**Kick-off: palm-sized camera quadcopter with removable propeller guards**

We sell toys online under our own brand. Beginners want a small indoor quadcopter that sends 720p video to their phone. Most returns in this class come from broken blades, dead motors and crafts that arrive damaged. The owner must be able to put these right with spares from a bag and a small screwdriver. This is a cheap product, and we plan 100,000 a year.

**Targets**
- Size ready to fly, guards on: at most 140 x 140 x 40 mm.
- Mass ready to fly: at most 50 g.
- Supply: 3.7 V nominal, to suit our USB charging lead, which has a keyed two-pin socket of 2.0 mm pitch.
- Rated power in flight 10.4 W, for 0.11 h (6.6 minutes) on a charge.
- Full lift at 3.7 V: at least 1.4 times the weight, so that a beginner can stop a descent.
- Drifting square into a wall at 0.4 m/s must not bring a blade into contact with it.
- If the motors cut out at 0.3 m, it drops flat on a hard floor and flies again.
- It flies with our 2.4 GHz handset from 30 m away. The motors stop when the signal is lost.
- The pilot can tell nose from tail in the air.

**Handling**
- The battery is changed without tools and cannot be connected the wrong way round.
- Guards and propellers go on and come off by hand. The owner must be able to see which propeller goes where.
- A motor can be changed without soldering.

It is used indoors and kept dry. Processes, suppliers and bought parts are open. Please bring a layout with the lift and battery sums, and say plainly which targets need testing.

The designer's answer:

Sizes are in mm. The origin is on the floor midway between the rotors, with z up and the nose toward -y.

## What 50 g and 140 mm leave for lift

I design for 44 g, so each rotor carries 11 g in hover. The rated flight takes 10.4 W x 0.11 h = 1.14 Wh. The landing case is 0.044 kg x 9.81 x 0.3 m = 0.13 J, or 32 mJ a foot. The wall case is 0.5 x 0.044 x 0.4² = 3.5 mJ.

**1. Four 56 mm propellers on a 58 mm square.** Neighbouring discs clear each other by 2. The width limit would allow about 64 mm propellers. For the same lift, torque grows with diameter, so hover would rise from about 0.64 to 0.73 mN m. That is more than the chosen motor's rating.

**2. Coreless brushed motors, 7 x 20, driving directly.** The torque constant is 3.7 V / 4,712 rad/s = 0.785 mN m/A.
- At the rated 1 A, less 0.09 A without load, the shaft gives 0.71 mN m against 0.64 in hover.
- At 1.4 A it gives 1.03 mN m, and 1.03 / 0.64 = 1.6 times the weight.
- Gears would add four wheel pairs and four shafts to break. Brushless motors would need four three-phase controllers, which a cheap product can't carry.
- The shaft runs in the motor's own two sleeve bearings, and thrust bears on the end of the lower one.

**3. A 380 mAh pouch cell.** It holds 1.41 Wh, so the rated flight uses 81% of it. A 300 mAh cell holds 1.11 Wh and falls short. The estimated peak is 6.9 A. The cell can give 9.5 A (25 x 0.38), its protection cuts off at 8 A and its plug is rated at 9 A.

## A frame that takes landings and hides the wires

**4. Two ABS shells that close into box-section arms.** The alternative is a circuit board that doubles as the frame. It has fewer pieces, but a cracked arm then costs the owner all the electronics. Walls are 1. Four loops on the lower shell latch over tabs of the upper frame, 0.35 deep. Four 1.4 x 6 screws from below hold the arms.

**5. Motors gripped below and capped above.** Three ribs in each pod form a 6.91 circle for the 7 can. Full torque asks only 1.03 / 3.5 = 0.3 N of friction at the can's surface. Thrust pulls upward, so the sleeve of the upper frame ends in a cap 0.2 above the can. A motor can't leave even if the grip relaxes.

**6. Propeller wash cools the motors.** Each sleeve has five ports. The part left open below the guard is about 1.7 x 1.7 each, 14 mm² in all. The air leaves by two slots in the arm's keel, 11 mm² together. Each motor sheds about 1.3 W in hover (2.3 W in, 1.0 W at the shaft). Whether this air is enough has to be measured over a full flight; if not, the ports and slots must grow.

**7. Silicone feet, 1.7 high.** They hold the belly 3 above the floor, so its cooling slots stay open.

## Walls, fingers and spare blades

**8. Separate nylon guards, each covering the outward side.** A wall square to the craft touches a hoop 45° from the arm's line, and the hoop reaches 56° each way. Its inner edge is 3.65 outside the blade tips. Full rings would need rotors about 66 apart and some 3 times the hoop material, to cover sides that no flat wall reaches. A guard moulded into the arm would turn one broken hoop into a new frame. PA6 bends where ABS would crack.

**9. Guards push onto the motor sleeves.** The collar is 0.09 tight, a key sets its direction, and three barbs 0.11 high click under the tops of ports.

**10. Propellers press on the 1 mm shaft.** Three flats grip it over about 3 of length. Polypropylene blades bend in a knock. Two moulds, one for each hand, serve all four places: red at the front and black at the rear. A pip under each clockwise blade matches one under its arm.

## Getting at the battery and the plugs

**11. A drawer for the battery.** A hinged belly door would sit where the video board needs air. The drawer enters at the tail and floors the cell above that board. Two side arms latch it and are squeezed to free it. The cell has 0.7 above it to swell, and foam takes up packs 33.2 to 34.6 long.

**12. One flight board under a snap-on canopy.** It carries the controller, motion sensor, receiver and four motor switches. The motor plugs face up through a hatch, so a motor is changed without soldering. White lamps shine at the nose and red ones at the tail. The controller opens the motor switches at zero throttle, on lost signal or at 3.0 V.

**13. Motor and camera leads stay inside.** Only the battery's lead loops out at the tail, to its plug. Motor leads turn under the can, rise in a groove of the pod and follow the arm. A flex cable joins the camera to the video board, and three wires join that to the flight board. The receiver's antenna is a 30 mm wire, about a quarter wave at 2.4 GHz.

## Making 100,000 a year

- **ABS shells, canopy, holder, drawer and bezel:** injection moulded. Ribs and bosses are drafted. The core reaches behind the latch legs of the lower shell, so that it needs no slides. The canopy needs two, for its hooks. Upper frame and canopy are sprayed red, with the frame's fits masked.
- **Guards (PA6) and propellers (PP):** injection moulded.
- **Feet:** compression moulded silicone. The soft barb strips out of the mould.
- **Foam pads and cushion:** die cut from adhesive strip.
- **Flight board:** four-layer FR4, with its chips, motor sockets and lamps on top.
- **Bought:** motors in two senses of rotation, pouch cell, camera with lens, Wi-Fi video board, plugs, sockets and six screws.

## Assembly, bottom to top

1. Push four feet into the lower shell.
2. Stick in two foam pads and the video board.
3. Glue the camera into its bezel and drop both into the nose.
4. Press in the motors, with like senses on each diagonal, and lay their leads.
5. Set in the battery holder, then the flight board with its sockets. Drive two screws.
6. Plug in the motors and the video board.
7. Close the upper frame until it latches, and drive four screws from below.
8. Clip on the canopy, then press on the guards, then the propellers.
9. Load the drawer with cushion and cell, slide it in and plug it in.

To change a motor, unplug the battery, pull the propellers, unclip the canopy, lift that motor's plug, undo the four screws and open the latches.

## Check against the brief

| Target | Verdict |
|---|---|
| 140 x 140 x 40 | Met: 124 x 124 x 34.2, over the hoops |
| 50 g | 44 g estimated; to be weighed with its wires |
| 3.7 V, charging plug | Voltage met: one cell. Two pins at 2.0 pitch agree; key and polarity must be matched to your lead before the plug is ordered |
| 10.4 W for 0.11 h | Cell holds enough; the draw is to be tested |
| Lift 1.4 | 1.6 calculated, and still 1.4 at 50 g; to be tested |
| Wall at 0.4 m/s | To be tested |
| Drop from 0.3 m | To be tested |
| 30 m, stop on lost signal | To be tested |
| 720p video to a phone | Module rated for it; link to be tested |
| Nose from tail | Propeller and lamp colours differ; to be tested in flight |
| Battery without tools | Met: squeezed latches, keyed plug |
| Guards and propellers by hand | Guards open, see their pull below; propellers to be tested |
| Propeller places marked | Met: colour and pip |
| Motor without soldering | Met: plugs |
| Repair from a bag of spares | Open: blades and guards are meant to need no tool; a motor needs four screws undone and the latches opened, which isn't proven (see below); the bag's contents and the packing against transit damage are still to be settled |
| Cheap | Not costed |

Trade-offs and open points:
- The guards are slender and fold in a harder knock. They are spares.
- A guard comes off only after its propeller. I estimate 34 N to pull it in room air, and about twice that when the nylon is dry from the mould. That is a lot for fingers on a 10 mm collar, so I leave this one open: the 0.09 grip or the barbs must be reduced.
- Closing the shells strains the latch legs by an estimated 2.3% at the sharpest corner, and ABS yields at about 2 to 3%. They aren't meant for daily opening, and even occasional repairs aren't proven: that corner needs a larger blend or the tabs less depth, then an opening trial.
- Nothing is sealed, so the craft must stay dry.

design.py (build123d, millimetres) builds the pieces and their assembly, and ends with product, the parts list, where each made piece names the folder of its shop programs. Its other words: bodies: what moves as one, the first standing still; joins: how the copies of a body hold; joints: a tree, each at 0 in the pose drawn; cables: drawn only; order: each copy with the way it comes from, and how far; show: about six seconds of the product at work; yearly: how many are made in a year; spec: the ratings, loads, sizes and flows of such a product; drives: what moves each axis; balances: it walks, flies, swims or balances. Part 1 of 2:

FILE: design.py
"""Palm-sized camera quadcopter with four direct-drive rotors and push-on propeller guards. The nose points to -y."""

import functools
import math

from build123d import *


WALL = 1
RIB = 1.2  # free-standing ribs and ears
DRAFT = 1
PLAY, LEAD_IN = 0.1, 0.3
ON_BASE = (Align.CENTER, Align.CENTER, Align.MIN)

# Layout: four rotors on a square. An arm's own x runs outward, and its y toward the nose or tail.
SPACING = 58
ARM_ANGLE = 45
ARM_LENGTH = SPACING / 2 / math.cos(math.radians(ARM_ANGLE))
ARM = Rot(0, 0, ARM_ANGLE)
POD = ARM * Pos(ARM_LENGTH, 0, 0)
# Each rotor's corner, its sense of spin seen from above, and its blade angle at rest. The craft's left is +x.
ROTORS = {"front left": ((1, -1), -1, 67), "front right": ((-1, -1), 1, 124), "rear right": ((-1, 1), -1, 9), "rear left": ((1, 1), 1, 133)}
CLOCKWISE, ANTICLOCKWISE = ([name for name in ROTORS if ROTORS[name][1] == sense] for sense in (-1, 1))
PIP_D, PIP_HEIGHT, PIP_BLADE_R, PIP_ARM_X = 1.4, 0.3, 8, 19.5  # a pip under each clockwise blade matches one under its arm
SEAM_Z, SEAM_Y = 17, 22  # the seam of the shells at pods, nose and tail, and where it starts to rise
HUMP_Z, HUMP_Y = 19, 7  # the seam amidships

# Hull and turret plans: nose y, (x, y) of the front corner, half width, (x, y) of the tail corner, corner radius
SEAM_PLAN = (-31.2, (13.9, -26.9), 15.2, (13.8, 23), 3)
CHINE_Z, CHINE_PLAN = 9.7, (-30.1, (12.9, -24.6), 14.4, (13.6, 22.4), 3)
BELLY_Z, BELLY_PLAN = 3, (-17, (11.8, -12.5), 12.8, (12, 20.5), 3)
DECK_Z, TURRET_PLAN = 21.3, (-25.8, (11.9, -24.6), 14.9, (12.3, 19), 3)
CHINE_FILLET = 1.1
TAIL_Y = SEAM_PLAN[3][1]

# Arms: x, then y of the inner and outer side, y of the keel's two edges, z of the inner edge, crown and outer edge
ARM_ROWS = ((12, -6.4, 5.3, -1.6, 3, 20.4, 22.5, 20), (38, -2.9, 3.1, -1.4, 2.4, 17.7, 19, 18))
KEEL_Z = 11.5
ARM_RIB_X, ARM_RIB_Z = 30.5, 14.5
OUTLET_XS, OUTLET_Y, OUTLET_LENGTH, OUTLET_WIDTH = (28.3, 33.1), 0.4, 2.8, 2  # slots in the keel let out the air that has cooled a motor
TONGUE_X, TONGUE_LENGTH, TONGUE_WIDTH, TONGUE_DEPTH = 30.5, 1, 1.7, 1.2

# Pods
POD_Z = 1.7
POD_BOTTOM_R, POD_MID_R, POD_R, POD_FILLET = 3.9, 5.45, 6.65, 1.1
CONE_Z, CONE_R = 20.6, 5.4
MOAT_Z, MOAT_R = 20.1, 5  # the groove round the foot of a sleeve
SLEEVE_Z, SLEEVE_R, SLEEVE_BORE_R, SLEEVE_DRAFT = 26.5, 4.5, 3.55, 0.5
SLEEVE_CHAMFER, CAP_HOLE_D = 0.6, 3
KEY_WIDTH = 1.2
PORT_ANGLES, PORT_WIDTH, PORT_TOP_Z = (-135, -45, 45, 135, 180), 1.7, 23.8
LOOP_R, LOOP_Z, LOOP_TOP_Z, LOOP_ANGLE = 6.7, 12, 19.1, 65
LEG_WIDTH, LEG_ROOT_Z, LEG_RELIEF = 1.3, 14.1, 0.15  # so that they spring
LEG_BLEND = ((0.03, 1.2), (0.15, 0.6), (0.45, 0.2), (0.9, 0))  # way in and height of the blend behind a leg's root
TAB_R, TAB_ANGLE, TAB_HEIGHT, TAB_PLAY = 7.05, 48, 0.9, 0.2
TAB_CREST_R = 4  # a tab stands out most in its middle, so that a loop's bar bows and spares its legs
SILL_Z = SEAM_Z + TAB_HEIGHT + TAB_PLAY
MOTOR_RIB_ANGLES, MOTOR_RIB_Z, MOTOR_GRIP = (0, 115, 245), 14, 0.09
GROOVE_WIDTH, GROOVE_R = 1.3, 4.1

# Coreless motor 720: can 7 x 20, shaft 1 x 5
MOTOR_D, MOTOR_LENGTH, SHAFT_D, SHAFT_LENGTH = 7, 20, 1, 5
MOTOR_PLAY = 0.2  # under the cap
MOTOR_Z = SLEEVE_Z - WALL - MOTOR_PLAY - MOTOR_LENGTH
CAN_WALL, END_CAP, BUSH_D, BUSH_HEIGHT = 0.3, 2.2, 2.4, 0.5
MAGNET_D, COIL_D, COIL_WALL, COIL_LENGTH, COIL_Z = 5, 6.1, 0.4, 14.5, 3.6
CELL_VOLTS, FREE_RPM, FREE_AMPS = 3.7, 45000, 0.09
RATED_AMPS, FULL_AMPS, FULL_RPM = 1, 1.4, 21000  # under a propeller; that speed on a full cell

# Feet
FOOT_D, FOOT_STEM_D, FOOT_BARB_D, FOOT_BARB = 5.5, 2.4, 3.3, 0.9

# Propellers, z from the hub's underside. Blade rows: radius, y and z of the leading edge, y and z of the trailing edge, thickness
PROP_D, PROP_Z = 56, 26.9
HUB_D, HUB_NECK_D, HUB_HEIGHT, HUB_NECK = 3.5, 2.6, 6.1, 2
HUB_GRIP, HUB_RELIEF = 0.09, 0.06  # three crush flats grip the shaft, and the bore is clear between them
BLADE_ROWS = ((0.9, 1.1, 5.4, -1.2, 3.4, 1.0), (4, 2.2, 5.6, -2.8, 3.2, 0.9), (8, 3.3, 5.7, -3.8, 3.0, 0.75), (12, 3.9, 5.6, -4.2, 2.9, 0.75),
              (16, 4.1, 5.5, -4.4, 3.0, 0.75), (20, 3.9, 5.3, -4.2, 3.2, 0.75), (23.5, 3.4, 5.2, -3.9, 3.5, 0.75),
              (26.4, 2.8, 5.1, -3.3, 3.8, 0.75), (28.1, 2.2, 5.1, -1.9, 4.2, 0.75))
CAMBER = 0.04

# Guards, z from the collar's underside
GUARD_Z = CONE_Z + 1.2  # the ports lie open under the collar
COLLAR_R, COLLAR_HEIGHT, BAND_Z, BAND_STEP = 5.2, 4.9, 2.9, 0.1
COLLAR_GRIP = 0.09  # more than the 0.06 by which nylon swells in room air
BARB_TURNS, BARB, BARB_RAMP, BARB_LAND, BARB_ANGLE = (-45, 45, 180), 0.15, 0.5, 0.4, 17  # three low barbs click under the tops of ports, and their ramps let a guard be pulled off
BARB_Z = PORT_TOP_Z - BARB_RAMP - GUARD_Z
HOOP_R, HOOP_WIDTH, HOOP_DEPTH, HOOP_ANGLE = 32.3, 1.3, 1.3, 56
HOOP_MID_Z, HOOP_END_Z = 11.7, 7.9
STRUT_WIDTH, STRUT_ROOT_Z, STRUT_ROOT, STRUT_TIP, KNEE_R, KNEE_Z = 1.1, 3.4, 2.5, 1.3, 27, 4.4
ROOT_BLEND = ((4.7, 3.4, 2.6), (5.4, 1.8, 2.55), (6.8, 0.9, 2.2))  # radius, width and depth of a strut where it flares into the collar
TOP_BLEND = ((0.1, 4), (0.9, 1.9), (2.2, 0.9))  # way down from the hoop and width of the middle strut where it flares into the hoop

# Canopy rows: y, half width, height of the shoulders, and rise and half width of the centre band
CANOPY_ROWS = ((-25.6, 9.6, 0.9, 0, 7.5), (-24, 11.5, 2.3, 0.2, 7.7), (-21.5, 13, 3.6, 0.6, 8), (-18, 13.9, 4.7, 1.1, 8.3), (-14, 14.6, 5.4, 1.6, 8.5),
               (-9, 15.2, 5.9, 2.1, 8.6), (-4, 15.5, 6.1, 2.4, 8.6), (1, 15.5, 6, 2.6, 8.4), (6, 15.4, 5.7, 2.6, 8.1), (11, 15, 4.9, 2.6, 7.8),
               (15, 14.1, 3.7, 2.3, 7.5), (18, 12.7, 2.3, 1.5, 7.2), (19.8, 10.8, 0.9, 0.4, 7))
SHOULDER_POWER = 2.6
CANOPY_STEPS = [0, 2, 3.7, 5.7, 7.7, 9.5, 10.9, 12.6, 15, 18, 21, 23.4, 25.1, 26.5, 28.3, 30.3, 32.3, 34, 36]  # spacing of a section's points
HOOK_WIDTH, HOOK_BARB, HOOK_RAMP, HOOK_NOSE = 5, 0.5, 0.15, 1.6
HATCH_X, HATCH_Y, HATCH_END_X, HATCH_CORNER = 13.4, (-22, 14), (5, 11.8), (12.1, -16.5)  # the opening under the canopy
LUG_XS, LUG_WIDTH, LUG_DEPTH = (3.8, 7), 2.2, 1.2  # lugs of the canopy stand against both ends of the hatch, and let it on one way only

# Nose
VISOR_X, VISOR_Y, VISOR_CORNER_Y, VISOR_Z = 10.5, -30.5, -28.1, 19
RIB_X, RIB_WIDTH, RIB_END_Y, RIB_TOP_Z, RIB_REACH = 10.1, 1.4, -21.4, 23.5, 10
EYE = ((9, -26.5), (5, -27.1), (4, -28.5), (7.2, -27.9))
LENS_Z = 14.1
BEZEL_Y, BEZEL_D, BEZEL_PLATE, BEZEL_RIM, BEZEL_EAR = -31.3, 8, 3, 0.5, 1.1  # ears
BARREL_D, BARREL_LENGTH, HOOD_D, HOOD_DEPTH, LENS_D = 5.4, 1.4, 4.3, 0.5, 2
CAMERA_SIDE, CAMERA_DEPTH, CAMERA_BARREL_D, CAMERA_BARREL, LENS_SEAT = 5.2, 2.6, 3.4, 3.4, 1.2
CAMERA_Y = BEZEL_Y + BEZEL_PLATE + RIB
BEZEL_STAY = 3.4  # ribs behind the ears

# Pouch cell 752032 with its protection board, its tray, the bay and the holder over it
CELL_WIDTH, CELL_LENGTH, CELL_THICK, CELL_Y = 20, 32, 7.5, -12
HEAD_WIDTH, HEAD_LENGTH, HEAD_THICK = 18, 2, 6  # the taped protection board
CELL_PLAY, CELL_SWELL, TRAY_WALL = 0.5, 0.7, 1.1
CUSHION_WIDTH, CUSHION_HEIGHT, CUSHION_THICK, CUSHION_SQUEEZE = 14, 5, 3, 1  # takes packs 33.2 to 34.6 long
PACK_END_Y = CELL_Y + CELL_LENGTH + HEAD_LENGTH
TRAY_X, TRAY_Y, TRAY_Z, TRAY_SIDE, TRAY_PLAY = CELL_WIDTH / 2 + CELL_PLAY + TRAY_WALL, CELL_Y - CUSHION_THICK + CUSHION_SQUEEZE - RIB, 7.1, 5.5, 0.15
CELL_Z = TRAY_Z + WALL
BAY_X, BAY_Z = TRAY_X + TRAY_PLAY, CELL_Z + CELL_THICK + CELL_SWELL
CATCH_ROOT_Y, CATCH_Y, CATCH_END_Y, CATCH_Z, CATCH_SLOT = 13, 20.3, 26.5, 10.1, 1.1
CATCH_RELIEF, RELIEF_LEAD, RELIEF_RUN_OUT = 0.25, 4, 0.6  # a latch arm is hollowed behind its barb, so that it clears the cell's corner when squeezed
CATCH_BARB, CATCH_LEAD, GRIP_LENGTH, GRIP_RISE = 0.6, 2.4, 2.8, 0.8
NOTCH_WIDTH, NOTCH_Z = 4.2, 9.8
RAIL_X, KEY_Y, BRACKET_YS, BRACKET_LENGTH, JAMB_Z = 9.2, -4, (4, 14.5), 3, 15
HOLDER_OUTLINE = ((6, -17.5), (7.5, -19), (11.2, -19), (12.6, -13), (12.6, 15.4), (8.3, 17.7), (8.3, TAIL_Y))  # its left half
HOLDER_TOP_Z, HOLDER_KEY = BAY_Z + WALL, 0.6
HOLDER_WINDOW, HOLDER_WINDOW_YS = (17, 9), (-8, 4)
PRONG_X, PRONG_Z = 2.3, 14.5

# Flight board and what is plugged to it. Two horns carry its lamps under the eyes, and two ears its lamps at the tail.
BOARD_X, BOARD_YS, BOARD_THICK, BOARD_CORNER, BOARD_Z = 11.5, (-18, 15.3), 0.8, 0.7, HOLDER_TOP_Z + 0.3
BOARD_OUTLINE = ((4.1, BOARD_YS[0]), (4.1, -28.85), (8.2, -27.6), (8.2, -22), (BOARD_X, -19), (BOARD_X, 16.2), (8.3, 17.8), (8.3, 22.3), (4.2, 22.3), (4.2, BOARD_YS[1]))  # its left half
BOARD_TOP_Z = BOARD_Z + BOARD_THICK
BOARD_SCREW, BOARD_PEG, BOARD_HOLE_D, PEG_D = (9.2, -17), (8.6, 15.4), 1.6, 1.4
EYE_LAMP, TAIL_LAMP, LAMP_ROOM, ANTENNA_PAD = (6.1, -27.2), (6.25, 21.2), 0.8, (-4.7, 12.1)
POWER_WIDTH, POWER_HEIGHT, POWER_LENGTH, POWER_FLANGE, POWER_PITCH = 5.2, 3, 7.5, 0.8, 2  # keyed battery plug, two pins at 2.0
POWER_Y, POWER_Z = TAIL_Y - POWER_LENGTH, HOLDER_TOP_Z + POWER_HEIGHT / 2
PIN_SIDE, PIN_HOLE_D, PIN_REACH = 0.64, 1, 1.8
FLANGE_Y, FLANGE_LENGTH, CHEEK_LENGTH = 2.6, 1, 2
LINK_WIDTH, LINK_HEIGHT, LINK_LENGTH, LINK_PITCH = 5.5, 3.4, 4.2, 1.25  # PicoBlade 53261 socket, three pins
LINK_Y, LINK_Z = BOARD_YS[0] + 0.6, BOARD_TOP_Z + LINK_HEIGHT / 2
JACK_WIDTH, JACK_LENGTH, JACK_HEIGHT, JACK_PITCH = 4.2, 4.3, 1.4, 1.2  # JST ACH socket for a motor, two pins; its plug goes in from above
JACK_X, JACK_Y, JACK_PLUG, JACK_NECK = BOARD_X - 0.5, 11.3, (3.2, 3.7, 1.2), (1.9, 0.5)
PLUG_IN, POWER_PLUG_OUT, LINK_PLUG_OUT = 3, 6, 1
PLUG_GRIP = 0.04
LEAD_D, POWER_LEAD_D, FLEX_THICK, ANTENNA_LENGTH = 0.5, 1.1, 0.2, 30

# Video board, shield down over the slots of the belly
VIDEO_WIDTH, VIDEO_LENGTH, VIDEO_THICK, VIDEO_Y = 16, 24, 0.8, -2.3
SHIELD, SHIELD_Y, FLEX_SOCKET = (12, 11, 1.2), -0.6, (10, 3, 1.2)
PAD_WIDTH, PAD_LENGTH, PAD_THICK, PAD_CORNER, PAD_YS = 14, 4, 1.5, 1, (-8.8, 7.6)
VIDEO_Z = BELLY_Z + WALL + PAD_THICK
VENT_COUNT, VENT_PITCH, VENT_WIDTH, VENT_LENGTH, VENT_YS = 6, 2.7, 1.5, (11.5, 7), (SHIELD_Y, 14)

# Thread-forming screws 1.4 x 6
SCREW_D, SCREW_LENGTH, SCREW_HEAD_D, SCREW_HEAD = 1.4, 6, 2.7, 1.15
PILOT_D, CLEAR_D, WELL_D, BOSS_D = 1.1, 1.6, 3.1, 3.1
SHELL_SCREW, SHELL_SEAT_Z, SHELL_BOSS_Z = (24, 0.6), 13, 14.2
BOSS_STAY, TIP_ROOM = 5, 0.7


def four(shape):
    """A feature of the rear left corner, at all four corners."""
    pair = [shape, shape.mirror(Plane.YZ)]
    return pair + [s.mirror(Plane.XZ) for s in pair]


def whole(half):
    """The corners of a symmetric outline, from those of one half."""
    return [*half, *[(-x, y) for x, y in reversed(half)]]


def plan(sizes, inset=0):
    """A body outline with a bowed nose, bowed sides and a straight tail."""
    nose, (fx, fy), half, (tx, ty), radius = sizes
    nose, fx, fy, half, tx, ty = nose + inset, fx - inset, fy + inset * 0.8, half - inset, tx - inset, ty - inset
    with BuildSketch() as outline:
        with BuildLine():
            ThreePointArc((-fx, fy), (0, nose), (fx, fy))
            ThreePointArc((fx, fy), (half, -2), (tx, ty))
            Line((tx, ty), (-tx, ty))
            ThreePointArc((-tx, ty), (-half, -2), (-fx, fy))
        make_face()
        fillet(outline.vertices(), radius - inset)
    return outline.face()


@functools.cache
def under_seam(rise=0):
    """All that lies under the seam of the two shells."""
    half = [(60, -20), (60, SEAM_Z + rise), (SEAM_Y, SEAM_Z + rise), (HUMP_Y, HUMP_Z + rise)]
    with BuildPart() as room:
        with BuildSketch(Plane.YZ):
            Polygon(*half, *[(-y, z) for y, z in reversed(half)], align=None)
        extrude(amount=60, both=True)
    return room.part


def sector(profile, angle, turn=0):
    """A radial profile swept through an angle whose middle is turn from x."""
    with BuildPart() as wedge:
        with BuildSketch(Plane.XZ):
            Polygon(*profile, align=None)
        revolve(axis=Axis.Z, revolution_arc=angle)
    return Rot(0, 0, turn - angle / 2) * wedge.part


def pod_sector(profile, angle):
    """The same on the outer side of a pod."""
    return POD * sector(profile, angle)


@functools.cache
def lower_pod(inset=0):
    """The tapering cup that holds a motor."""
    with BuildPart() as pod:
        with BuildSketch(Plane.XZ) as profile:
            with BuildLine():
                side = ThreePointArc((POD_BOTTOM_R - inset * 0.8, POD_Z + inset), (POD_MID_R - inset * 1.02, (POD_Z + SEAM_Z) / 2), (POD_R - inset * 1.02, SEAM_Z))
                Polyline(side @ 1, (POD_R - inset * 1.02, SEAM_Z + 3), (0, SEAM_Z + 3), (0, POD_Z + inset), side @ 0)
            make_face()
            fillet(profile.vertices().group_by(Axis.Y)[0].sort_by(Axis.X)[-1], POD_FILLET - inset * 0.8)
        revolve(axis=Axis.Z)
    return POD * pod.part


@functools.cache
def lower_arm(inset=0):
    """The keeled channel from the hull to a pod."""
    with BuildPart() as arm:
        for x, inner, outer, keel_in, keel_out, *_ in ARM_ROWS:
            with BuildSketch(Plane.YZ.offset(x)):
                Polygon((keel_in + inset * 0.5, KEEL_Z + inset), (keel_out - inset * 0.8, KEEL_Z + inset), (outer - inset * 1.05, SEAM_Z), (outer - inset * 1.05, HUMP_Z + 1),
                        (inner + inset * 1.2, HUMP_Z + 1), (inner + inset * 1.2, SEAM_Z), align=None)
        loft(ruled=True)
    return ARM * arm.part


@functools.cache
def lower_skin(inset=0):
    """Hull, arms and pods as one solid that reaches past the seam; with an inset, the room inside them."""
    chin = inset * 0.4
    with BuildPart() as skin:
        loft([Pos(0, 0, BELLY_Z + inset) * plan(BELLY_PLAN, inset * 0.75), Pos(0, 0, CHINE_Z + chin) * plan(CHINE_PLAN, inset * 1.1),
              Pos(0, 0, SEAM_Z) * plan(SEAM_PLAN, inset), Pos(0, 0, HUMP_Z + 1.5) * plan(SEAM_PLAN, inset)], ruled=True)
        fillet(skin.edges().group_by(Axis.Z)[0], CHINE_FILLET - inset)
        fillet([e for e in skin.edges().filter_by_position(Axis.Z, CHINE_Z - 0.1, CHINE_Z + chin + 0.1) if e.bounding_box().size.Z < 0.01], CHINE_FILLET - inset)
        add(four(lower_arm(inset)))
        add(four(lower_pod(inset)))
    return skin.part


@functools.cache
def upper_arm(inset=0):
    """The crowned top of an arm."""
    with BuildPart() as arm:
        for x, inner, outer, _, _, inner_z, crown_z, outer_z in ARM_ROWS:
            inner, outer = inner + inset * 1.2, outer - inset * 1.05
            with BuildSketch(Plane.YZ.offset(x)):
                with BuildLine():
                    crown = ThreePointArc((outer, outer_z - inset * 0.55), ((inner + outer) / 2, crown_z - inset * 1.03), (inner, inner_z - inset * 0.55))
                    Polyline(crown @ 1, (inner, SEAM_Z - 3), (outer, SEAM_Z - 3), crown @ 0)
                make_face()
        loft(ruled=True)
        split(bisect_by=Plane.XY.offset(DECK_Z - inset), keep=Keep.BOTTOM)
    return ARM * arm.part


def sleeve_r(z):
    return SLEEVE_R - (z - CONE_Z) * math.tan(math.radians(SLEEVE_DRAFT))


@functools.cache
def upper_pod(inset=0):
    """The cone and sleeve over a motor."""
    part = inset / WALL
    base, shoulder, top = POD_R - inset * 1.06, MOAT_Z - inset, SLEEVE_Z - inset
    foot_r = sleeve_r(MOAT_Z) + (SLEEVE_BORE_R + 0.06 - sleeve_r(MOAT_Z)) * part
    top_r = sleeve_r(top) + (SLEEVE_BORE_R - sleeve_r(top)) * part
    bevel = SLEEVE_CHAMFER * (1 - part)
    crown = [(top_r, top - bevel), (top_r - bevel, top)] if bevel else [(top_r, top)]
    if inset:
        mouth = [(base - (POD_R - CONE_R) * (shoulder - SEAM_Z) / (CONE_Z - SEAM_Z), shoulder), (foot_r + LEAD_IN * part, shoulder), (foot_r, shoulder + LEAD_IN * part)]
    else:
        mouth = [(CONE_R, CONE_Z), (MOAT_R, CONE_Z), (MOAT_R - PLAY, MOAT_Z), (foot_r, MOAT_Z)]
    with BuildPart() as pod:
        with BuildSketch(Plane.XZ):
            Polygon((0, SEAM_Z - 3), (base, SEAM_Z - 3), (base, SEAM_Z), *mouth, *crown, (0, top), align=None)
        revolve(axis=Axis.Z)
    return POD * pod.part


def visor(inset=0):
    """The sloping face over the camera."""
    x, back = VISOR_X - inset, HATCH_Y[0] - 0.5
    with BuildPart() as face:
        for z, nose, corner in ((SEAM_Z - 3, VISOR_Y + inset, VISOR_CORNER_Y + inset), (VISOR_Z - inset * 0.6, VISOR_Y + inset, VISOR_CORNER_Y + inset),
                                (DECK_Z - inset, CANOPY_ROWS[0][0] - 0.9 + inset * 0.3, CANOPY_ROWS[0][0] - 0.3 + inset * 0.3)):
            with BuildSketch(Plane.XY.offset(z)):
                with BuildLine():
                    bow = ThreePointArc((-x, corner), (0, nose), (x, corner))
                    Polyline(bow @ 1, (x, back), (-x, back), bow @ 0)
                make_face()
        loft(ruled=True)
    return face.part


@functools.cache
def upper_skin(inset=0):
    """Turret, visor, tail hood, arm tops and sleeves as one solid that reaches past the seam; with an inset, the room inside them."""
    hoods = (POWER_WIDTH / 2 + WALL + 4 * PLAY, DECK_Z), (HOLDER_OUTLINE[-1][0] + 2 * PLAY, BOARD_TOP_Z + LAMP_ROOM + WALL)
    with BuildPart() as skin:
        loft([Pos(0, 0, SEAM_Z - 3) * plan(TURRET_PLAN, inset - 0.15), Pos(0, 0, DECK_Z - inset) * plan(TURRET_PLAN, inset)], ruled=True)
        add(visor(inset))
        with BuildSketch(Plane.XZ.offset(-HATCH_Y[1] - 1)):  # hood over the power socket and the tail lamps, open to the rear
            with Locations((0, SEAM_Z - 3)):
                for half, top in hoods:
                    Trapezoid(2 * (half + WALL - inset + 0.1), top - inset - SEAM_Z + 3, 90 - DRAFT, align=(Align.CENTER, Align.MIN))
        extrude(amount=-(TAIL_Y - HATCH_Y[1] - 1 + inset))
        add(four(upper_arm(inset)))
        add(four(upper_pod(inset)))
    return skin.part


def bezel_notch():
    """The opening for the bezel in the nose."""
    with BuildPart() as notch:
        with BuildSketch(Plane.XZ.offset(-CAMERA_Y - 0.05)):
            with Locations((0, LENS_Z)):
                Circle(BEZEL_D / 2 + PLAY)
                Rectangle(BEZEL_D + 2 * PLAY, 5, align=(Align.CENTER, Align.MIN))
        extrude(amount=BEZEL_PLATE + RIB + 2)
    return notch.part


def battery_mouth():
    """The opening for the battery tray in the tail."""
    top = SEAM_Z + 2
    with BuildPart() as mouth:
        with BuildSketch(Plane.XZ.offset(6 - TAIL_Y)):
            Polygon(*whole([(BAY_X, TRAY_Z), (BAY_X + (top - TRAY_Z) * math.tan(math.radians(DRAFT * 0.6)), top)]), align=None)
        extrude(amount=-10)
    return mouth.part


def at_legs(profile, relief=0):
    """A radial profile at both legs of all four latch loops."""
    leg = sector(profile, LOOP_ANGLE / 2) & rib(POD_R, 0, 6, LEG_WIDTH + 2 * relief, LOOP_TOP_Z + 1, LOOP_Z - 1)
    return [s for side in (1, -1) for s in four(POD * Rot(0, 0, side * LOOP_ANGLE / 2) * leg)]


def leg_slots():
    """The pod's wall is open behind each leg, so that the leg can spring."""
    return at_legs([(POD_R - 2, LEG_ROOT_Z), (LOOP_R, LEG_ROOT_Z), (LOOP_R, SEAM_Z + 0.1), (POD_R - 2, SEAM_Z + 0.1)], LEG_RELIEF)


def post(d, z0, z1, draft=DRAFT):
    """A drafted boss or pin that is d across at z1 and wider at z0."""
    with BuildPart() as pin:
        with BuildSketch(Plane.XY.offset(z1)):
            Circle(d / 2)
        extrude(amount=z0 - z1, taper=-draft)
    return pin.part


def pilot_hole(mouth, floor):
    """A drafted blind hole with a lead-in, for a thread-forming screw."""
    way, r = math.copysign(1, floor - mouth), PILOT_D / 2
    with BuildPart() as hole:
        with BuildSketch(Plane.XZ):
            Polygon((0, mouth), (r + 0.8 * LEAD_IN, mouth), (r + 0.01, mouth + way * LEAD_IN), (r - 0.03, floor), (0, floor), align=None)
        revolve(axis=Axis.Z)
    return hole.part


def rib(x, y, length, thick, z0, z1):
    """A drafted rib along x that is length by thick at z1 and wider at z0."""
    grow = 2 * abs(z1 - z0) * math.tan(math.radians(DRAFT * 0.6))
    with BuildPart() as blade:
        for z, more in ((z0, grow), (z1, 0)):
            with BuildSketch(Plane.XY.offset(z)):
                with Locations((x, y)):
                    Rectangle(length + more, thick + more)
        loft(ruled=True)
    return blade.part


def both(shape):
    return [shape, shape.mirror(Plane.YZ)]


def pod_ribs():
    """Three ribs that grip a motor, each with a lead-in and a ledge."""
    grip = (MOTOR_D - MOTOR_GRIP) / 2
    with BuildPart() as ribs:
        with BuildSketch(Plane.XZ):
            Polygon((grip - 0.9, POD_Z), (POD_R, POD_Z), (POD_R, MOTOR_RIB_Z), (grip + 0.6, MOTOR_RIB_Z), (grip, MOTOR_RIB_Z - 1.5), (grip, MOTOR_Z), (grip - 0.8, MOTOR_Z), align=None)
        extrude(amount=WALL, both=True)
        add(rib(POD_R / 2, 0, POD_R + 1, WALL - 0.1, POD_Z, MOTOR_RIB_Z), mode=Mode.INTERSECT)
    return [POD * Rot(0, 0, angle) * ribs.part for angle in MOTOR_RIB_ANGLES]


def lead_groove():
    """The way for a motor's leads past the foot of its can."""
    with BuildPart() as groove:
        with BuildSketch(Plane.XZ):
            Polygon((-2, MOTOR_Z - 2.1), (0.6 - GROOVE_R, MOTOR_Z - 1.5), (-GROOVE_R, MOTOR_Z - 0.3), (-GROOVE_R - 0.1, KEEL_Z), (-2, KEEL_Z), align=None)
        extrude(amount=GROOVE_WIDTH / 2, both=True)
    return POD * groove.part


def lower_fittings():
    """Ribs, rails and bosses that stand inside the lower shell."""
    floor, ear_y, boss_y, bracket_x = BELLY_Z + WALL / 2, BEZEL_Y + BEZEL_PLATE, BOARD_SCREW[1], BAY_X + PLAY + BRACKET_LENGTH / 2
    corner = [*pod_ribs(), ARM * rib(ARM_RIB_X, 0, RIB, 10, KEEL_Z, ARM_RIB_Z), ARM * Pos(*SHELL_SCREW) * post(WELL_D + 2 * WALL, KEEL_Z, SHELL_BOSS_Z)]
    side = [rib(RAIL_X, (boss_y + TAIL_Y) / 2, RIB, TAIL_Y - boss_y, floor, TRAY_Z),
            Pos(*BOARD_SCREW) * post(BOSS_D, floor, BAY_Z, DRAFT * 0.6),  # also the tray's stop
            rib(BOARD_SCREW[0], boss_y - BOSS_STAY / 2, RIB, BOSS_STAY, floor, BAY_Z - 1.5),
            rib(BAY_X + 1, CATCH_Y + PLAY + 2, 4, 4, TRAY_Z - 0.5, JAMB_Z),  # the jamb that a barb of the tray catches behind
            rib(HOLDER_OUTLINE[3][0] - HOLDER_KEY + 2 * PLAY + BRACKET_LENGTH / 2, KEY_Y, BRACKET_LENGTH, RIB, BAY_Z, HOLDER_TOP_Z),  # locates the holder
            rib((BEZEL_D + BEZEL_EAR) / 2, CAMERA_Y + 1.5 * PLAY + BEZEL_STAY / 2, RIB, BEZEL_STAY, CHINE_Z - 3, SEAM_Z - 0.4),
            rib((BEZEL_D + RIB) / 2 - 0.1, ear_y - 1.5 - 1.5 * PLAY, RIB + 0.2, 3, CHINE_Z - 3, SEAM_Z - 0.2)]
    side += [rib(bracket_x, y, BRACKET_LENGTH, RIB, floor, BAY_Z) for y in (KEY_Y, *BRACKET_YS)]
    cradle = rib(0, CAMERA_Y + CAMERA_DEPTH / 2, CAMERA_SIDE - 1, RIB, CHINE_Z - 3, LENS_Z - CAMERA_SIDE / 2)
    return [s for c in corner for s in four(c)] + [s for c in side for s in both(c)] + [cradle]


def screw_wells():
    """Counterbores for the four shell screws."""
    return four(ARM * Pos(*SHELL_SCREW) * post(WELL_D, KEEL_Z - 1, SHELL_SEAT_Z))


@functools.cache
def make_lower_shell():
    with BuildPart() as room:
        add(lower_skin(WALL))
        add(lower_fittings(), mode=Mode.SUBTRACT)
        add(four(lead_groove()))
    with BuildPart() as shell:
        add(lower_skin())
        add(under_seam(), mode=Mode.INTERSECT)
        # latch loops
        add(leg_slots(), mode=Mode.SUBTRACT)
        outer, root_r = LOOP_R + WALL, POD_MID_R - 0.05
        bar = [(outer - 0.02, SILL_Z), (outer - 0.05, LOOP_TOP_Z), (LOOP_R + LEAD_IN, LOOP_TOP_Z), (LOOP_R + 0.01, LOOP_TOP_Z - 0.5), (LOOP_R, SILL_Z)]
        blend = [(LOOP_R - inward, LEG_ROOT_Z + up) for inward, up in LEG_BLEND]
        add(at_legs([(root_r, LOOP_Z), (outer - 0.1, LEG_ROOT_Z + 0.2), (outer, SEAM_Z), *bar, *blend, (root_r, LEG_ROOT_Z)]))
        add(four(pod_sector(bar, LOOP_ANGLE)))
        add(room.part, mode=Mode.SUBTRACT)
        add([bezel_notch(), battery_mouth(), *screw_wells()], mode=Mode.SUBTRACT)
        add(four(ARM * Pos(*SHELL_SCREW) * post(CLEAR_D, SHELL_BOSS_Z + 0.1, SHELL_SEAT_Z - 0.1, 0)), mode=Mode.SUBTRACT)
        add(four(POD * post(FOOT_STEM_D, POD_Z + WALL + 0.1, POD_Z - 0.1, 0)), mode=Mode.SUBTRACT)
        add(both(Pos(*BOARD_SCREW) * pilot_hole(BAY_Z, BOARD_TOP_Z - SCREW_LENGTH - TIP_ROOM)), mode=Mode.SUBTRACT)
        with BuildSketch(Plane.XY.offset(BELLY_Z)):  # cooling slots under and behind the video board
            for y, length in zip(VENT_YS, VENT_LENGTH):
                with Locations((0, y)):
                    with GridLocations(VENT_PITCH, 0, VENT_COUNT, 1):
                        SlotOverall(length, VENT_WIDTH, rotation=90)
        extrude(amount=WALL + 0.1, both=True, mode=Mode.SUBTRACT)
        with BuildSketch(Plane.XY.offset(KEEL_Z)):  # air outlets
            with Locations(*[ARM * Pos(x, OUTLET_Y) for x in OUTLET_XS]):
                RectangleRounded(OUTLET_LENGTH, OUTLET_WIDTH, 0.5)
        add(four(extrude(amount=WALL + 0.1, both=True, mode=Mode.PRIVATE)), mode=Mode.SUBTRACT)
        add([Pos(*on_arm(name, PIP_ARM_X, OUTLET_Y, KEEL_Z)) * post(PIP_D, WALL / 4, -PIP_HEIGHT, 10) for name in CLOCKWISE])
    return shell.part


def key_slot():
    """The slot in a sleeve that clocks the guard."""
    return POD * rib(SLEEVE_R - 0.2, 0, 2.2, KEY_WIDTH, SLEEVE_Z + 1, CONE_Z + 0.02)


def sleeve_ports():
    """Ports that let the propeller's wash in under the collar and down along the can; three of them take the guard's barbs."""
    return [s for turn in PORT_ANGLES for s in four(POD * Rot(0, 0, turn) * rib(SLEEVE_R - 0.7, 0, 1.5, PORT_WIDTH, MOAT_Z - WALL - 0.3, PORT_TOP_Z))]


def nose_rib():
    """A round-ended rib beside the face, which runs up into a notch of the canopy."""
    with BuildPart() as fin:
        with BuildSketch(Plane.YZ.offset(RIB_X)):
            Polygon((VISOR_CORNER_Y - 0.5, SEAM_Z + 0.5), (RIB_END_Y + 0.1, SEAM_Z + 0.5), (RIB_END_Y + 0.1, RIB_TOP_Z), (CANOPY_ROWS[0][0], DECK_Z + 0.8), (VISOR_CORNER_Y - 0.3, VISOR_Z + 0.7), align=None)
        extrude(amount=RIB_WIDTH, both=True)
        with BuildSketch(Plane.XY.offset(SEAM_Z)):
            with Locations((RIB_X, RIB_END_Y - RIB_REACH / 2)):
                SlotOverall(RIB_REACH, RIB_WIDTH + PLAY, rotation=90)
        extrude(amount=RIB_TOP_Z - SEAM_Z + 1, taper=DRAFT * 0.6, mode=Mode.INTERSECT)
    return fin.part


def arm_fittings():
    """The screw boss and the locating tongue that reach from an arm top into the lower shell."""
    (root, _, root_y, *_), (tip, _, tip_y, *_) = ARM_ROWS
    taper = math.atan2(tip_y - root_y, tip - root)
    wall_y, tip_z = root_y + (TONGUE_X - root) * math.tan(taper) - WALL - 0.15, SEAM_Z - TONGUE_DEPTH
    with BuildPart() as fittings:
        with BuildSketch(Plane(ARM * Location((TONGUE_X, wall_y, 0), (0, 0, math.degrees(taper))) * Plane.YZ.location)):
            Polygon((-TONGUE_WIDTH, tip_z), (-0.25, tip_z), (0, SEAM_Z), (0.5, SEAM_Z), (0.5, DECK_Z), (-TONGUE_WIDTH - 0.1, DECK_Z), align=None)
        extrude(amount=TONGUE_LENGTH / 2, both=True)
        add(ARM * Pos(*SHELL_SCREW) * post(BOSS_D, DECK_Z, SHELL_BOSS_Z))
        add(upper_arm(WALL * 0.4), mode=Mode.INTERSECT)
    return fittings.part


def latch_tab():
    """The crescent that a loop of the lower shell latches over."""
    shelf = SEAM_Z + TAB_HEIGHT
    with BuildPart() as tab:
        add(sector([(POD_R - 0.8, SEAM_Z), (TAB_R - 0.35, SEAM_Z), (TAB_R + 0.05, SEAM_Z + 0.55), (TAB_R + 0.05, shelf), (POD_R - 0.8, shelf)], TAB_ANGLE))
        with Locations((TAB_R - TAB_CREST_R, 0, SEAM_Z)):
            Cylinder(TAB_CREST_R, 4 * TAB_HEIGHT, rotation=(0, 0, 180), mode=Mode.INTERSECT)
    return POD * tab.part


@functools.cache
def make_upper_frame():
    with BuildPart() as room:
        add(upper_skin(WALL))
        add(both(rib(HATCH_X + 1.5, 0, 3, HOOK_WIDTH + 3, DECK_Z, HUMP_Z)), mode=Mode.SUBTRACT)  # ledges for the canopy's hooks
    with BuildPart() as frame:
        extrude(Pos(0, 0, SEAM_Z - 1) * plan(SEAM_PLAN), amount=5, dir=(0, 0, 1))
        add(under_seam(WALL), mode=Mode.INTERSECT)
        add(upper_skin())
        add(four(latch_tab()))
        add(both(nose_rib()))
        add(under_seam(), mode=Mode.SUBTRACT)
        add(room.part, mode=Mode.SUBTRACT)
        add(four(arm_fittings()))
        add(four(ARM * Pos(*SHELL_SCREW) * pilot_hole(SHELL_BOSS_Z, SHELL_SEAT_Z + SCREW_LENGTH + TIP_ROOM)), mode=Mode.SUBTRACT)
        add([*four(key_slot()), *sleeve_ports()], mode=Mode.SUBTRACT)
        add(four(POD * post(CAP_HOLE_D, SLEEVE_Z - WALL - 0.1, SLEEVE_Z + 0.1, 0)), mode=Mode.SUBTRACT)
        with BuildSketch(Plane.XY.offset(DECK_Z + 0.1)):  # hatch over the flight board, with a notch for each hook of the canopy
            Polygon(*whole([(HATCH_END_X[0], HATCH_Y[0]), HATCH_CORNER, (HATCH_X - WALL, 0), (HATCH_END_X[1], HATCH_Y[1])]), align=None)
            Rectangle(2 * HATCH_X, HOOK_WIDTH + 4 * PLAY)
        extrude(amount=HUMP_Z - DECK_Z - 0.2, mode=Mode.SUBTRACT)
        with BuildSketch(Plane.XY.offset(DECK_Z + 0.1)) as eyes:
            Polygon(*EYE, align=None)
            fillet(eyes.vertices(), 0.2)
            mirror(about=Plane.YZ)
        extrude(amount=SEAM_Z + 0.6 - DECK_Z, mode=Mode.SUBTRACT)
    return frame.part


def canopy_section(row, inset, below):
    """The outline across the canopy: two shoulders and the raised band between them."""
    y, half, shoulder, rise, band = row
    half, shoulder = half - inset[0], shoulder - inset[1]
    band = min(band, 0.58 * half)
    points = [(half, 0)]
    for turn in (12, 28, 45):
        t = math.radians(turn)
        points.append((half * math.cos(t) ** (2 / SHOULDER_POWER) - 0.05 * shoulder * math.sin(t), shoulder * math.sin(t) ** (2 / SHOULDER_POWER)))
    start = points[-1][0]
    for x, lift in (((start + band) / 2, 0), (band, 0.04), (0.85 * band, 0.3), (0.66 * band, 0.66), (0.36 * band, 0.92), (0, 1)):
        points.append((x, shoulder * (1 - (x / half) ** SHOULDER_POWER) ** (1 / SHOULDER_POWER) + rise * lift))
    points += [(-x, z) for x, z in reversed(points[:-1])]
    with BuildSketch(Plane.XZ.offset(-y)) as section:
        with BuildLine():
            lean, climb = (points[0][0] - points[1][0]) / 3, points[1][1] / 2
            arch = Edge.make_spline([Vector(x, DECK_Z + z) for x, z in points], [Vector(-lean, climb), Vector(-lean, -climb)], parameters=CANOPY_STEPS, scale=False)
            add(arch)
            if below:
                Polyline(arch @ 1, (-half, DECK_Z - below), (half, DECK_Z - below), arch @ 0)
            else:
                Line(arch @ 1, arch @ 0)
        make_face()
    return section.sketch.face()


@functools.cache
def canopy_skin(inset=0):
    """The dome; with an inset, the room under it."""
    rows, sections = CANOPY_ROWS[1:-1] if inset else CANOPY_ROWS, []
    for row in rows:
        k = CANOPY_ROWS.index(row)
        a, b = CANOPY_ROWS[max(k - 1, 0)], CANOPY_ROWS[min(k + 1, len(CANOPY_ROWS) - 1)]
        slopes = (b[1] - a[1]) / (b[0] - a[0]), (b[2] + b[3] - a[2] - a[3]) / (b[0] - a[0])
        sections.append(canopy_section(row, [inset * 1.08 * math.hypot(1, s) for s in slopes], inset))
    with BuildPart() as dome:
        loft(sections)
    return dome.part


def hook_profile():
    """A hook of the canopy, across the craft: its ramp bears on the ledge and draws the rim down, and a squeeze on the sides frees it."""
    face, catch = HATCH_X - PLAY, HUMP_Z + 0.04
    back, barb = face - WALL, HATCH_X + HOOK_BARB
    return [(back, catch - HOOK_NOSE), (face - 0.2, catch - HOOK_NOSE), (barb, catch - HOOK_RAMP - 0.2), (barb, catch - HOOK_RAMP), (face, catch), (face, DECK_Z), (barb + 1.1, DECK_Z),
            (barb + 0.4, DECK_Z + 2), (back - 0.15, DECK_Z + 4)]


def canopy_lugs():
    """Two lugs at each end of the hatch, with a lead-in."""
    with BuildPart() as lugs:
        for x, end, way in zip(LUG_XS, HATCH_Y, (1, -1)):
            add(both(rib(x, end + way * (PLAY + WALL / 2), LUG_WIDTH, WALL, DECK_Z + 9, DECK_Z - LUG_DEPTH)))
        chamfer(lugs.edges().group_by(Axis.Z)[0].filter_by(Axis.X), LEAD_IN)
        add(canopy_skin(WALL / 2) + Pos(0, 0, DECK_Z - 1) * Box(2 * HATCH_X, -2.2 * HATCH_Y[0], 3), mode=Mode.INTERSECT)
    return lugs.part


@functools.cache
def make_canopy():
    with BuildPart() as canopy:
        add(canopy_skin())
        add(canopy_skin(WALL), mode=Mode.SUBTRACT)
        with BuildSketch(Plane.XZ):
            Polygon(*hook_profile(), align=None)
            mirror(about=Plane.YZ)
        extrude(amount=HOOK_WIDTH / 2, both=True)
        add(canopy_lugs())
        with BuildSketch(Plane.XY.offset(DECK_Z - 1)):  # notches for the nose ribs
            with Locations(*[(sx * RIB_X, RIB_END_Y - RIB_REACH / 2) for sx in (1, -1)]):
                SlotOverall(RIB_REACH + 3 * PLAY, RIB_WIDTH + 3 * PLAY, rotation=90)
        extrude(amount=8, mode=Mode.SUBTRACT)
    return canopy.part


def blade_point(row, along, lift=0):
    """A place on a blade's section: along runs from -1 at the trailing edge to 1 at the leading edge."""
    _, lead_y, lead_z, trail_y, trail_z, _ = row
    dy, dz = lead_y - trail_y, lead_z - trail_z
    chord = math.hypot(dy, dz)
    lift += CAMBER * chord * (1 - along ** 2)
    return trail_y + dy * (along + 1) / 2 - lift * dz / chord, trail_z + dz * (along + 1) / 2 + lift * dy / chord


@functools.cache
def make_propeller_ccw():
    stations = ((0.95, 0.55), (0.7, 0.92), (0.3, 1), (-0.2, 1), (-0.65, 0.9), (-0.94, 0.5))
    with BuildPart() as blade:
        for row in BLADE_ROWS:
            top = [blade_point(row, along, full * row[5] / 2) for along, full in stations]
            under = [blade_point(row, along, -full * row[5] / 2) for along, full in reversed(stations)]
            with BuildSketch(Plane.YZ.offset(row[0])):
                with BuildLine():
                    Spline(blade_point(row, 1), *top, blade_point(row, -1))
                    Spline(blade_point(row, -1), *under, blade_point(row, 1))
                make_face()
        loft()
        Cylinder(PROP_D / 2, 2 * HUB_HEIGHT, rotation=(0, 0, 90), align=ON_BASE, mode=Mode.INTERSECT)
    grip, depth = (SHAFT_D - HUB_GRIP) / 2, MOTOR_Z + MOTOR_LENGTH + SHAFT_LENGTH - PROP_Z
    with BuildPart() as propeller:
        with BuildSketch(Plane.XZ) as hub:
            Polygon((grip + LEAD_IN, 0), (HUB_NECK_D / 2, 0), (HUB_D / 2, HUB_NECK), (HUB_D / 2, HUB_HEIGHT), (0, HUB_HEIGHT), (0, grip + LEAD_IN), align=None)
            fillet(hub.vertices().group_by(Axis.Y)[-1].sort_by(Axis.X)[-1], 0.4)
        revolve(axis=Axis.Z)
        with PolarLocations(0, 2):
            add(blade.part)
        with BuildSketch():  # bore for the motor's 1 mm shaft
            Circle((SHAFT_D + HUB_RELIEF) / 2)
            RegularPolygon(grip, 3, major_radius=False, mode=Mode.INTERSECT)
        extrude(amount=depth, mode=Mode.SUBTRACT)
    return propeller.part


@functools.cache
def make_propeller_cw():
    row = next(row for row in BLADE_ROWS if row[0] == PIP_BLADE_R)
    y, z = blade_point(row, 0)
    with BuildPart() as propeller:
        add(make_propeller_ccw().mirror(Plane.XZ))
        with PolarLocations(0, 2):
            add(Pos(PIP_BLADE_R, -y, z) * post(PIP_D, 0, -row[5] / 2 - PIP_HEIGHT, 10))
    return propeller.part


def hoop_z(angle):
    """The hoop is highest in the middle."""
    return HOOP_END_Z + (HOOP_MID_Z - HOOP_END_Z) * math.cos(math.radians(angle * 90 / HOOP_ANGLE)) ** 2 * 0.3 + (HOOP_MID_Z - HOOP_END_Z) * 0.7 * (1 - (angle / HOOP_ANGLE) ** 2)


def strut_line(angle, side=0):
    """Root, knee and end of a strut, and its way at the end; side 1 gives its upper edge and -1 its lower."""
    end_z = hoop_z(angle)
    steep = math.radians(min(80, 2.1 * math.degrees(math.atan2(end_z - KNEE_Z, HOOP_R - KNEE_R))))
    half = side * STRUT_TIP / 2
    return ((COLLAR_R - 0.4, STRUT_ROOT_Z + side * STRUT_ROOT / 2), (KNEE_R, KNEE_Z + half),
            (HOOP_R - 0.85 * half * math.sin(steep), end_z + 0.85 * half * math.cos(steep)), (math.cos(steep), math.sin(steep)))


def strut(angle):
    with BuildPart() as arm:
        with BuildSketch(Plane.XZ):
            with BuildLine():
                edges = [strut_line(angle, side) for side in (1, -1)]
                for root, knee, end, way in edges:
                    run = Line(root, knee)
                    Spline(knee, end, tangents=(run % 1, way), tangent_scalars=(1.1, 1.1))
                Line(edges[0][0], edges[1][0])
                Line(edges[0][2], edges[1][2])
            make_face()
        extrude(amount=STRUT_WIDTH / 2, both=True)
        fillet([e for e in arm.edges() if e.length > 3], 0.3)
    return Rot(0, 0, angle) * arm.part


def root_blend(angle):
    """The flare of a strut into the collar."""
    with BuildPart() as blend:
        for r, width, depth in ROOT_BLEND:
            with BuildSketch(Plane.YZ.offset(r)):
                with Locations((0, STRUT_ROOT_Z + (KNEE_Z - STRUT_ROOT_Z) * (r - COLLAR_R) / (KNEE_R - COLLAR_R))):
                    RectangleRounded(width, depth, 0.3)
        loft()
    return Rot(0, 0, angle) * blend.part


def top_blend():
    """The flare of the middle strut into the hoop."""
    root, knee, end, way = strut_line(0)
    bend = Edge.make_spline([Vector(x, 0, z) for x, z in (knee, end)], [(Vector(knee[0] - root[0], 0, knee[1] - root[1])).normalized() * 1.1, Vector(way[0], 0, way[1]) * 1.1])
    with BuildPart() as blend:
        for down, width in TOP_BLEND:
            along = 1 - down / bend.length
            with BuildSketch(Plane(bend @ along, x_dir=(0, 1, 0), z_dir=bend % along)):
                RectangleRounded(width, STRUT_WIDTH - PLAY, 0.3)
        loft()
    return blend.part


def collar_bore(z):
    return sleeve_r(GUARD_Z + z) - COLLAR_GRIP / 2


def lip_notches():
    """The collar's lip is open over each barb."""
    floor, top = BARB_Z - BARB_LAND / 2, COLLAR_HEIGHT + 0.1
    return [sector([(COLLAR_R / 2, floor), (collar_bore(floor) + 0.01, floor), (collar_bore(floor) + 0.05, top), (COLLAR_R / 2, top)], BARB_ANGLE, turn) for turn in BARB_TURNS]


def guard_key(top):
    """A tapered key that fills the slot of the sleeve."""
    with BuildPart() as key:
        add(rib(SLEEVE_R - 0.1, 0, 0.9, KEY_WIDTH + 0.02, top, 0.8))
        chamfer(key.edges().group_by(Axis.Z)[0].filter_by(Axis.X), LEAD_IN)
    return key.part


@functools.cache
def make_guard():
    bore, lip, crest = collar_bore, SLEEVE_Z - SLEEVE_CHAMFER - GUARD_Z, sleeve_r(PORT_TOP_Z) - BARB
    span = HOOP_ANGLE + math.degrees((STRUT_WIDTH / 2 + 0.1) / HOOP_R)
    barb = [(SLEEVE_R + 0.1, 0.3), (bore(0.3), 0.3), (crest, BARB_Z - BARB_LAND), (crest, BARB_Z), (SLEEVE_R, BARB_Z + BARB_RAMP), (SLEEVE_R + 0.1, BARB_Z + BARB_RAMP)]
    with BuildPart() as guard:
        for k in range(-6, 7):
            angle = span * k / 6
            with BuildSketch(Plane.XZ.rotated((0, 0, angle))):
                with Locations((HOOP_R, hoop_z(angle))):
                    RectangleRounded(HOOP_WIDTH, HOOP_DEPTH, 0.35)
        loft()
        add([strut(angle) for angle in (-HOOP_ANGLE, 0, HOOP_ANGLE)])
        add([top_blend(), *[root_blend(angle) for angle in (-HOOP_ANGLE, 0, HOOP_ANGLE)]])
        with BuildSketch(Plane.XZ):
            Polygon((bore(0) + 0.2, 0), (COLLAR_R - BAND_STEP - 0.03, 0), (COLLAR_R - BAND_STEP, BAND_Z - BAND_STEP), (COLLAR_R, BAND_Z), (COLLAR_R, STRUT_ROOT_Z),
                    (COLLAR_R - 0.02, COLLAR_HEIGHT - 0.2), (COLLAR_R - 0.2, COLLAR_HEIGHT),
                    (bore(lip) - SLEEVE_CHAMFER + 0.05, COLLAR_HEIGHT), (bore(lip) - SLEEVE_CHAMFER + 0.05, lip + SLEEVE_CHAMFER), (bore(lip), lip + 0.05), (bore(0.3), 0.3), align=None)
        revolve(axis=Axis.Z)
        add(guard_key(lip + SLEEVE_CHAMFER + 0.1))
        add(lip_notches(), mode=Mode.SUBTRACT)
        add([sector(barb, BARB_ANGLE, turn) for turn in BARB_TURNS])
    return guard.part


@functools.cache
def make_bezel():
    """Its z points out of the nose, from the back of the ears."""
    top, front = SEAM_Z - LENS_Z, RIB + BEZEL_PLATE
    with BuildPart() as bezel:
        with BuildSketch():  # ears
            with Locations((0, top)):
                Rectangle(BEZEL_D + 2 * BEZEL_EAR, top + CAMERA_SIDE / 2, align=(Align.CENTER, Align.MAX))
        extrude(amount=RIB)
        with BuildSketch():
            Circle(BEZEL_D / 2)
            Rectangle(BEZEL_D, top, align=(Align.CENTER, Align.MIN))
            split(bisect_by=Plane.XZ.offset(-top), keep=Keep.TOP)
        extrude(amount=front - BEZEL_RIM, taper=DRAFT * 0.6)
        with BuildSketch(Plane.XY.offset(front - BEZEL_RIM)):
            Circle(BEZEL_D / 2 - PLAY)
            split(bisect_by=Plane.XZ.offset(PLAY - top), keep=Keep.TOP)
        extrude(amount=BEZEL_RIM)
        with BuildSketch(Plane.XY.offset(front)):
            Circle(BARREL_D / 2)
        extrude(amount=BARREL_LENGTH, taper=3)
        with BuildSketch(Plane.XZ):
            tip = front + BARREL_LENGTH
            Polygon((0, 0), (CAMERA_BARREL_D / 2 + PLAY + LEAD_IN, 0), (CAMERA_BARREL_D / 2 + PLAY + 0.04, 0.3), (CAMERA_BARREL_D / 2 + PLAY, CAMERA_BARREL), (LENS_D / 2 + PLAY, CAMERA_BARREL),
                    (LENS_D / 2 + PLAY, tip - HOOD_DEPTH), (HOOD_D / 2, tip), (0, tip), align=None)
        revolve(axis=Axis.Z, mode=Mode.SUBTRACT)
    return bezel.part

@functools.cache
def make_foot():
    neck = POD_Z + WALL
    with BuildPart() as foot:
        with BuildSketch(Plane.XZ) as profile:
            Polygon((0, 0), (FOOT_D / 2, 0), (FOOT_D / 2, POD_Z), (FOOT_STEM_D / 2, POD_Z), (FOOT_STEM_D / 2, neck), (FOOT_BARB_D / 2, neck), (FOOT_BARB_D / 2, neck + 0.3),
                    (FOOT_STEM_D / 2 - 0.3, neck + FOOT_BARB), (0, neck + FOOT_BARB), align=None)
            fillet(profile.vertices().group_by(Axis.Y)[0].sort_by(Axis.X)[-1], 0.4)
        revolve(axis=Axis.Z)
    return foot.part


@functools.cache
def make_battery_holder():
    """The roof of the battery bay, which also carries the flight board and backs the camera."""
    top, camera_back, flange_y = HOLDER_TOP_Z, CAMERA_Y + CAMERA_DEPTH + 3 * PLAY, POWER_Y + FLANGE_Y + FLANGE_LENGTH / 2
    with BuildPart() as holder:
        with BuildSketch(Plane.XY.offset(BAY_Z)) as plate:
            Polygon(*whole(HOLDER_OUTLINE), align=None)
            fillet(plate.vertices(), 0.8)
            with Locations(*[(0, y) for y in HOLDER_WINDOW_YS]):
                RectangleRounded(*HOLDER_WINDOW, 1.5, mode=Mode.SUBTRACT)
            with Locations(*[(sx * HOLDER_OUTLINE[3][0], KEY_Y) for sx in (1, -1)]):
                Rectangle(2 * HOLDER_KEY, RIB + 2 * PLAY, mode=Mode.SUBTRACT)
        extrude(amount=WALL)
        # cheeks before and behind the power socket's flange take the push and pull of the plug
        for way in (1, -1):
            add(both(rib(POWER_WIDTH / 2 + 1.5 * PLAY + WALL / 2, flange_y + way * (FLANGE_LENGTH / 2 + PLAY / 2 + CHEEK_LENGTH / 2), WALL, CHEEK_LENGTH, top, POWER_Z + 1)))
        # prongs behind the camera
        with BuildSketch(Plane.YZ.offset(PRONG_X)):
            root = TRAY_Y - 3 * PLAY
            Polygon((root, top), (camera_back, top), (camera_back + 0.05, PRONG_Z), (root - 3, PRONG_Z), (root, BAY_Z), align=None)
        add(both(extrude(amount=RIB / 2, both=True, mode=Mode.PRIVATE)))
        # seats and pegs for the flight board
        with BuildSketch(Plane.XY.offset(top)):
            with Locations(*whole([BOARD_SCREW, BOARD_PEG, (BOARD_X - 1.5, 0)])):
                Circle(BOSS_D / 2)
        extrude(amount=BOARD_Z - top)
        add(both(Pos(*BOARD_PEG, BOARD_Z) * post(PEG_D - 0.3, 0, BOARD_THICK + 0.6, 6)))
        add(both(Pos(*BOARD_SCREW) * post(CLEAR_D, BAY_Z - 0.1, BOARD_Z + 0.1, 0)), mode=Mode.SUBTRACT)
    return holder.part


@functools.cache
def tray_room():
    """The pocket for the cell, the slots that free the two latch arms, and the room between their grips."""
    inner, rise, draft = TRAY_X - TRAY_WALL, BAY_Z + 1 - TRAY_Z, DRAFT * 0.6
    end, corner_y = inner - CATCH_SLOT, CELL_Y + CELL_LENGTH
    relief = [(inner, corner_y - RELIEF_LEAD), (inner + CATCH_RELIEF, corner_y), (inner + CATCH_RELIEF, CATCH_Y), (inner, CATCH_Y + RELIEF_RUN_OUT)]
    with BuildPart() as room:
        with BuildSketch(Plane.XY.offset(CELL_Z)):
            Polygon(*whole([(inner, TRAY_Y + RIB), (inner, PACK_END_Y)]), align=None)
        extrude(amount=rise, taper=-draft)
        with BuildSketch(Plane.XY.offset(TRAY_Z)):
            Polygon(*whole([(end, PACK_END_Y + RIB), (end, CATCH_ROOT_Y), (inner, CATCH_ROOT_Y), *relief, (inner, CATCH_END_Y + 1)]), align=None)
        extrude(amount=rise, taper=-draft)
    return room.part


def lead_notch():
    """The way for the cell's lead through the tray's rear end."""
    return rib(0, PACK_END_Y, NOTCH_WIDTH, 4 * RIB, BAY_Z + 1, NOTCH_Z)


@functools.cache
def make_battery_tray():
    """A drawer that floors the cell over the video board and shuts the tail. Its sides end in latch arms, which are squeezed to draw it."""
    side_z, top, draft = TRAY_Z + TRAY_SIDE, BAY_Z - TRAY_PLAY, DRAFT * 0.6
    with BuildPart() as tray:
        with BuildSketch(Plane.XY.offset(CATCH_Z)) as outline:
            Polygon(*whole([(TRAY_X - 0.7, TRAY_Y), (TRAY_X, TRAY_Y + 0.7), (TRAY_X, CATCH_END_Y)]), align=None)
        extrude(amount=top - CATCH_Z, taper=draft)
        extrude(outline.sketch, amount=TRAY_Z - CATCH_Z, taper=draft)
        add(tray_room(), mode=Mode.SUBTRACT)
        # the sides are lower than the ends, and the rear end has a notch for the lead
        add(both(rib(TRAY_X, 0, 2 * (TRAY_WALL + CATCH_SLOT + 0.4), 2 * CELL_LENGTH, top + 1, side_z)), mode=Mode.SUBTRACT)
        add(lead_notch(), mode=Mode.SUBTRACT)
        # barbs and grips
        with BuildSketch(Plane.XY.offset(CATCH_Z)):
            root, barb, grip, end = TRAY_X - 0.2, TRAY_X + CATCH_BARB, TRAY_X + GRIP_RISE, CATCH_END_Y - PLAY
            Polygon((root, CATCH_Y - CATCH_LEAD - 0.6), (barb, CATCH_Y - 0.4), (barb, CATCH_Y), (root, CATCH_Y), align=None)
            Polygon((root, end - GRIP_LENGTH), (grip, end - 1), (grip, end - 0.4), (grip - 0.4, end), (root, end), align=None)
            mirror(about=Plane.YZ)
        extrude(amount=side_z - CATCH_Z, taper=draft)
    return tray.part


@functools.cache
def make_flight_board():
    """The bare board."""
    with BuildPart() as board:
        with BuildSketch() as outline:
            Polygon(*whole(BOARD_OUTLINE), align=None)
            fillet(outline.vertices(), BOARD_CORNER)
            with Locations(*whole([BOARD_SCREW, BOARD_PEG])):
                Circle(BOARD_HOLE_D / 2, mode=Mode.SUBTRACT)
            with Locations(*whole([(POWER_PITCH / 2, POWER_Y - PIN_REACH)])):
                Circle(PIN_HOLE_D / 2, mode=Mode.SUBTRACT)
        extrude(amount=BOARD_THICK)
    return board.part


@functools.cache
def make_foam_pad():
    """Double-sided foam tape under each end of the video board."""
    with BuildPart() as pad:
        with BuildSketch():
            RectangleRounded(PAD_WIDTH, PAD_LENGTH, PAD_CORNER)
        extrude(amount=PAD_THICK)
    return pad.part


@functools.cache
def make_cell_cushion():
    """Adhesive foam in the front of the tray, drawn at its free thickness."""
    with BuildPart() as cushion:
        with BuildSketch():
            RectangleRounded(CUSHION_WIDTH, CUSHION_HEIGHT, PAD_CORNER)
        extrude(amount=CUSHION_THICK)
    return cushion.part


@functools.cache
def make_motor_can():
    """Steel can with its inner magnet and two sleeve bearings."""
    r, top, bush = MOTOR_D / 2, MOTOR_LENGTH, SHAFT_D / 2 + 0.02
    magnet_z, magnet_top = COIL_Z + 1.3, COIL_Z + COIL_LENGTH - 0.5
    with BuildPart() as can:
        with BuildSketch(Plane.XZ):
            Polygon((r - CAN_WALL, 0.3), (r, 0.3), (r, top - 0.2), (r - 0.2, top), (BUSH_D / 2, top), (BUSH_D / 2, top + BUSH_HEIGHT), (bush, top + BUSH_HEIGHT), (bush, top - 1.5),
                    (bush + 0.3, top - 1.5), (bush + 0.3, magnet_z + 2), (bush, magnet_z + 2), (bush, magnet_z), (MAGNET_D / 2, magnet_z), (MAGNET_D / 2, magnet_top),
                    (BUSH_D / 2, magnet_top), (BUSH_D / 2, top - 2 * CAN_WALL), (r - CAN_WALL, top - 2 * CAN_WALL), align=None)
        revolve(axis=Axis.Z)
    return can.part


@functools.cache
def make_motor_end_cap():
    """Plastic cap that carries the brushes and the leads."""
    r = MOTOR_D / 2
    with BuildPart() as cap:
        with BuildSketch(Plane.XZ):
            Polygon((0, 0), (r - 0.1, 0), (r - 0.1, 0.3), (r - CAN_WALL, 0.3), (r - CAN_WALL, END_CAP), (1.2, END_CAP), (1.2, 0.9), (0, 0.9), align=None)
        revolve(axis=Axis.Z)
    return cap.part


@functools.cache
def make_motor_rotor():
    """Shaft, commutator and hollow coil."""
    r, tip, coil = SHAFT_D / 2, MOTOR_LENGTH + SHAFT_LENGTH, COIL_D / 2
    with BuildPart() as rotor:
        with BuildSketch(Plane.XZ):
            Polygon((0, 1), (0.8, 1), (0.8, COIL_Z), (coil, COIL_Z), (coil, COIL_Z + COIL_LENGTH), (coil - COIL_WALL, COIL_Z + COIL_LENGTH), (coil - COIL_WALL, COIL_Z + 1),
                    (1, COIL_Z + 1), (1, COIL_Z + 1.25), (r, COIL_Z + 1.25), (r, tip - 0.15), (r - 0.15, tip), (0, tip), align=None)
        revolve(axis=Axis.Z)
    return rotor.part
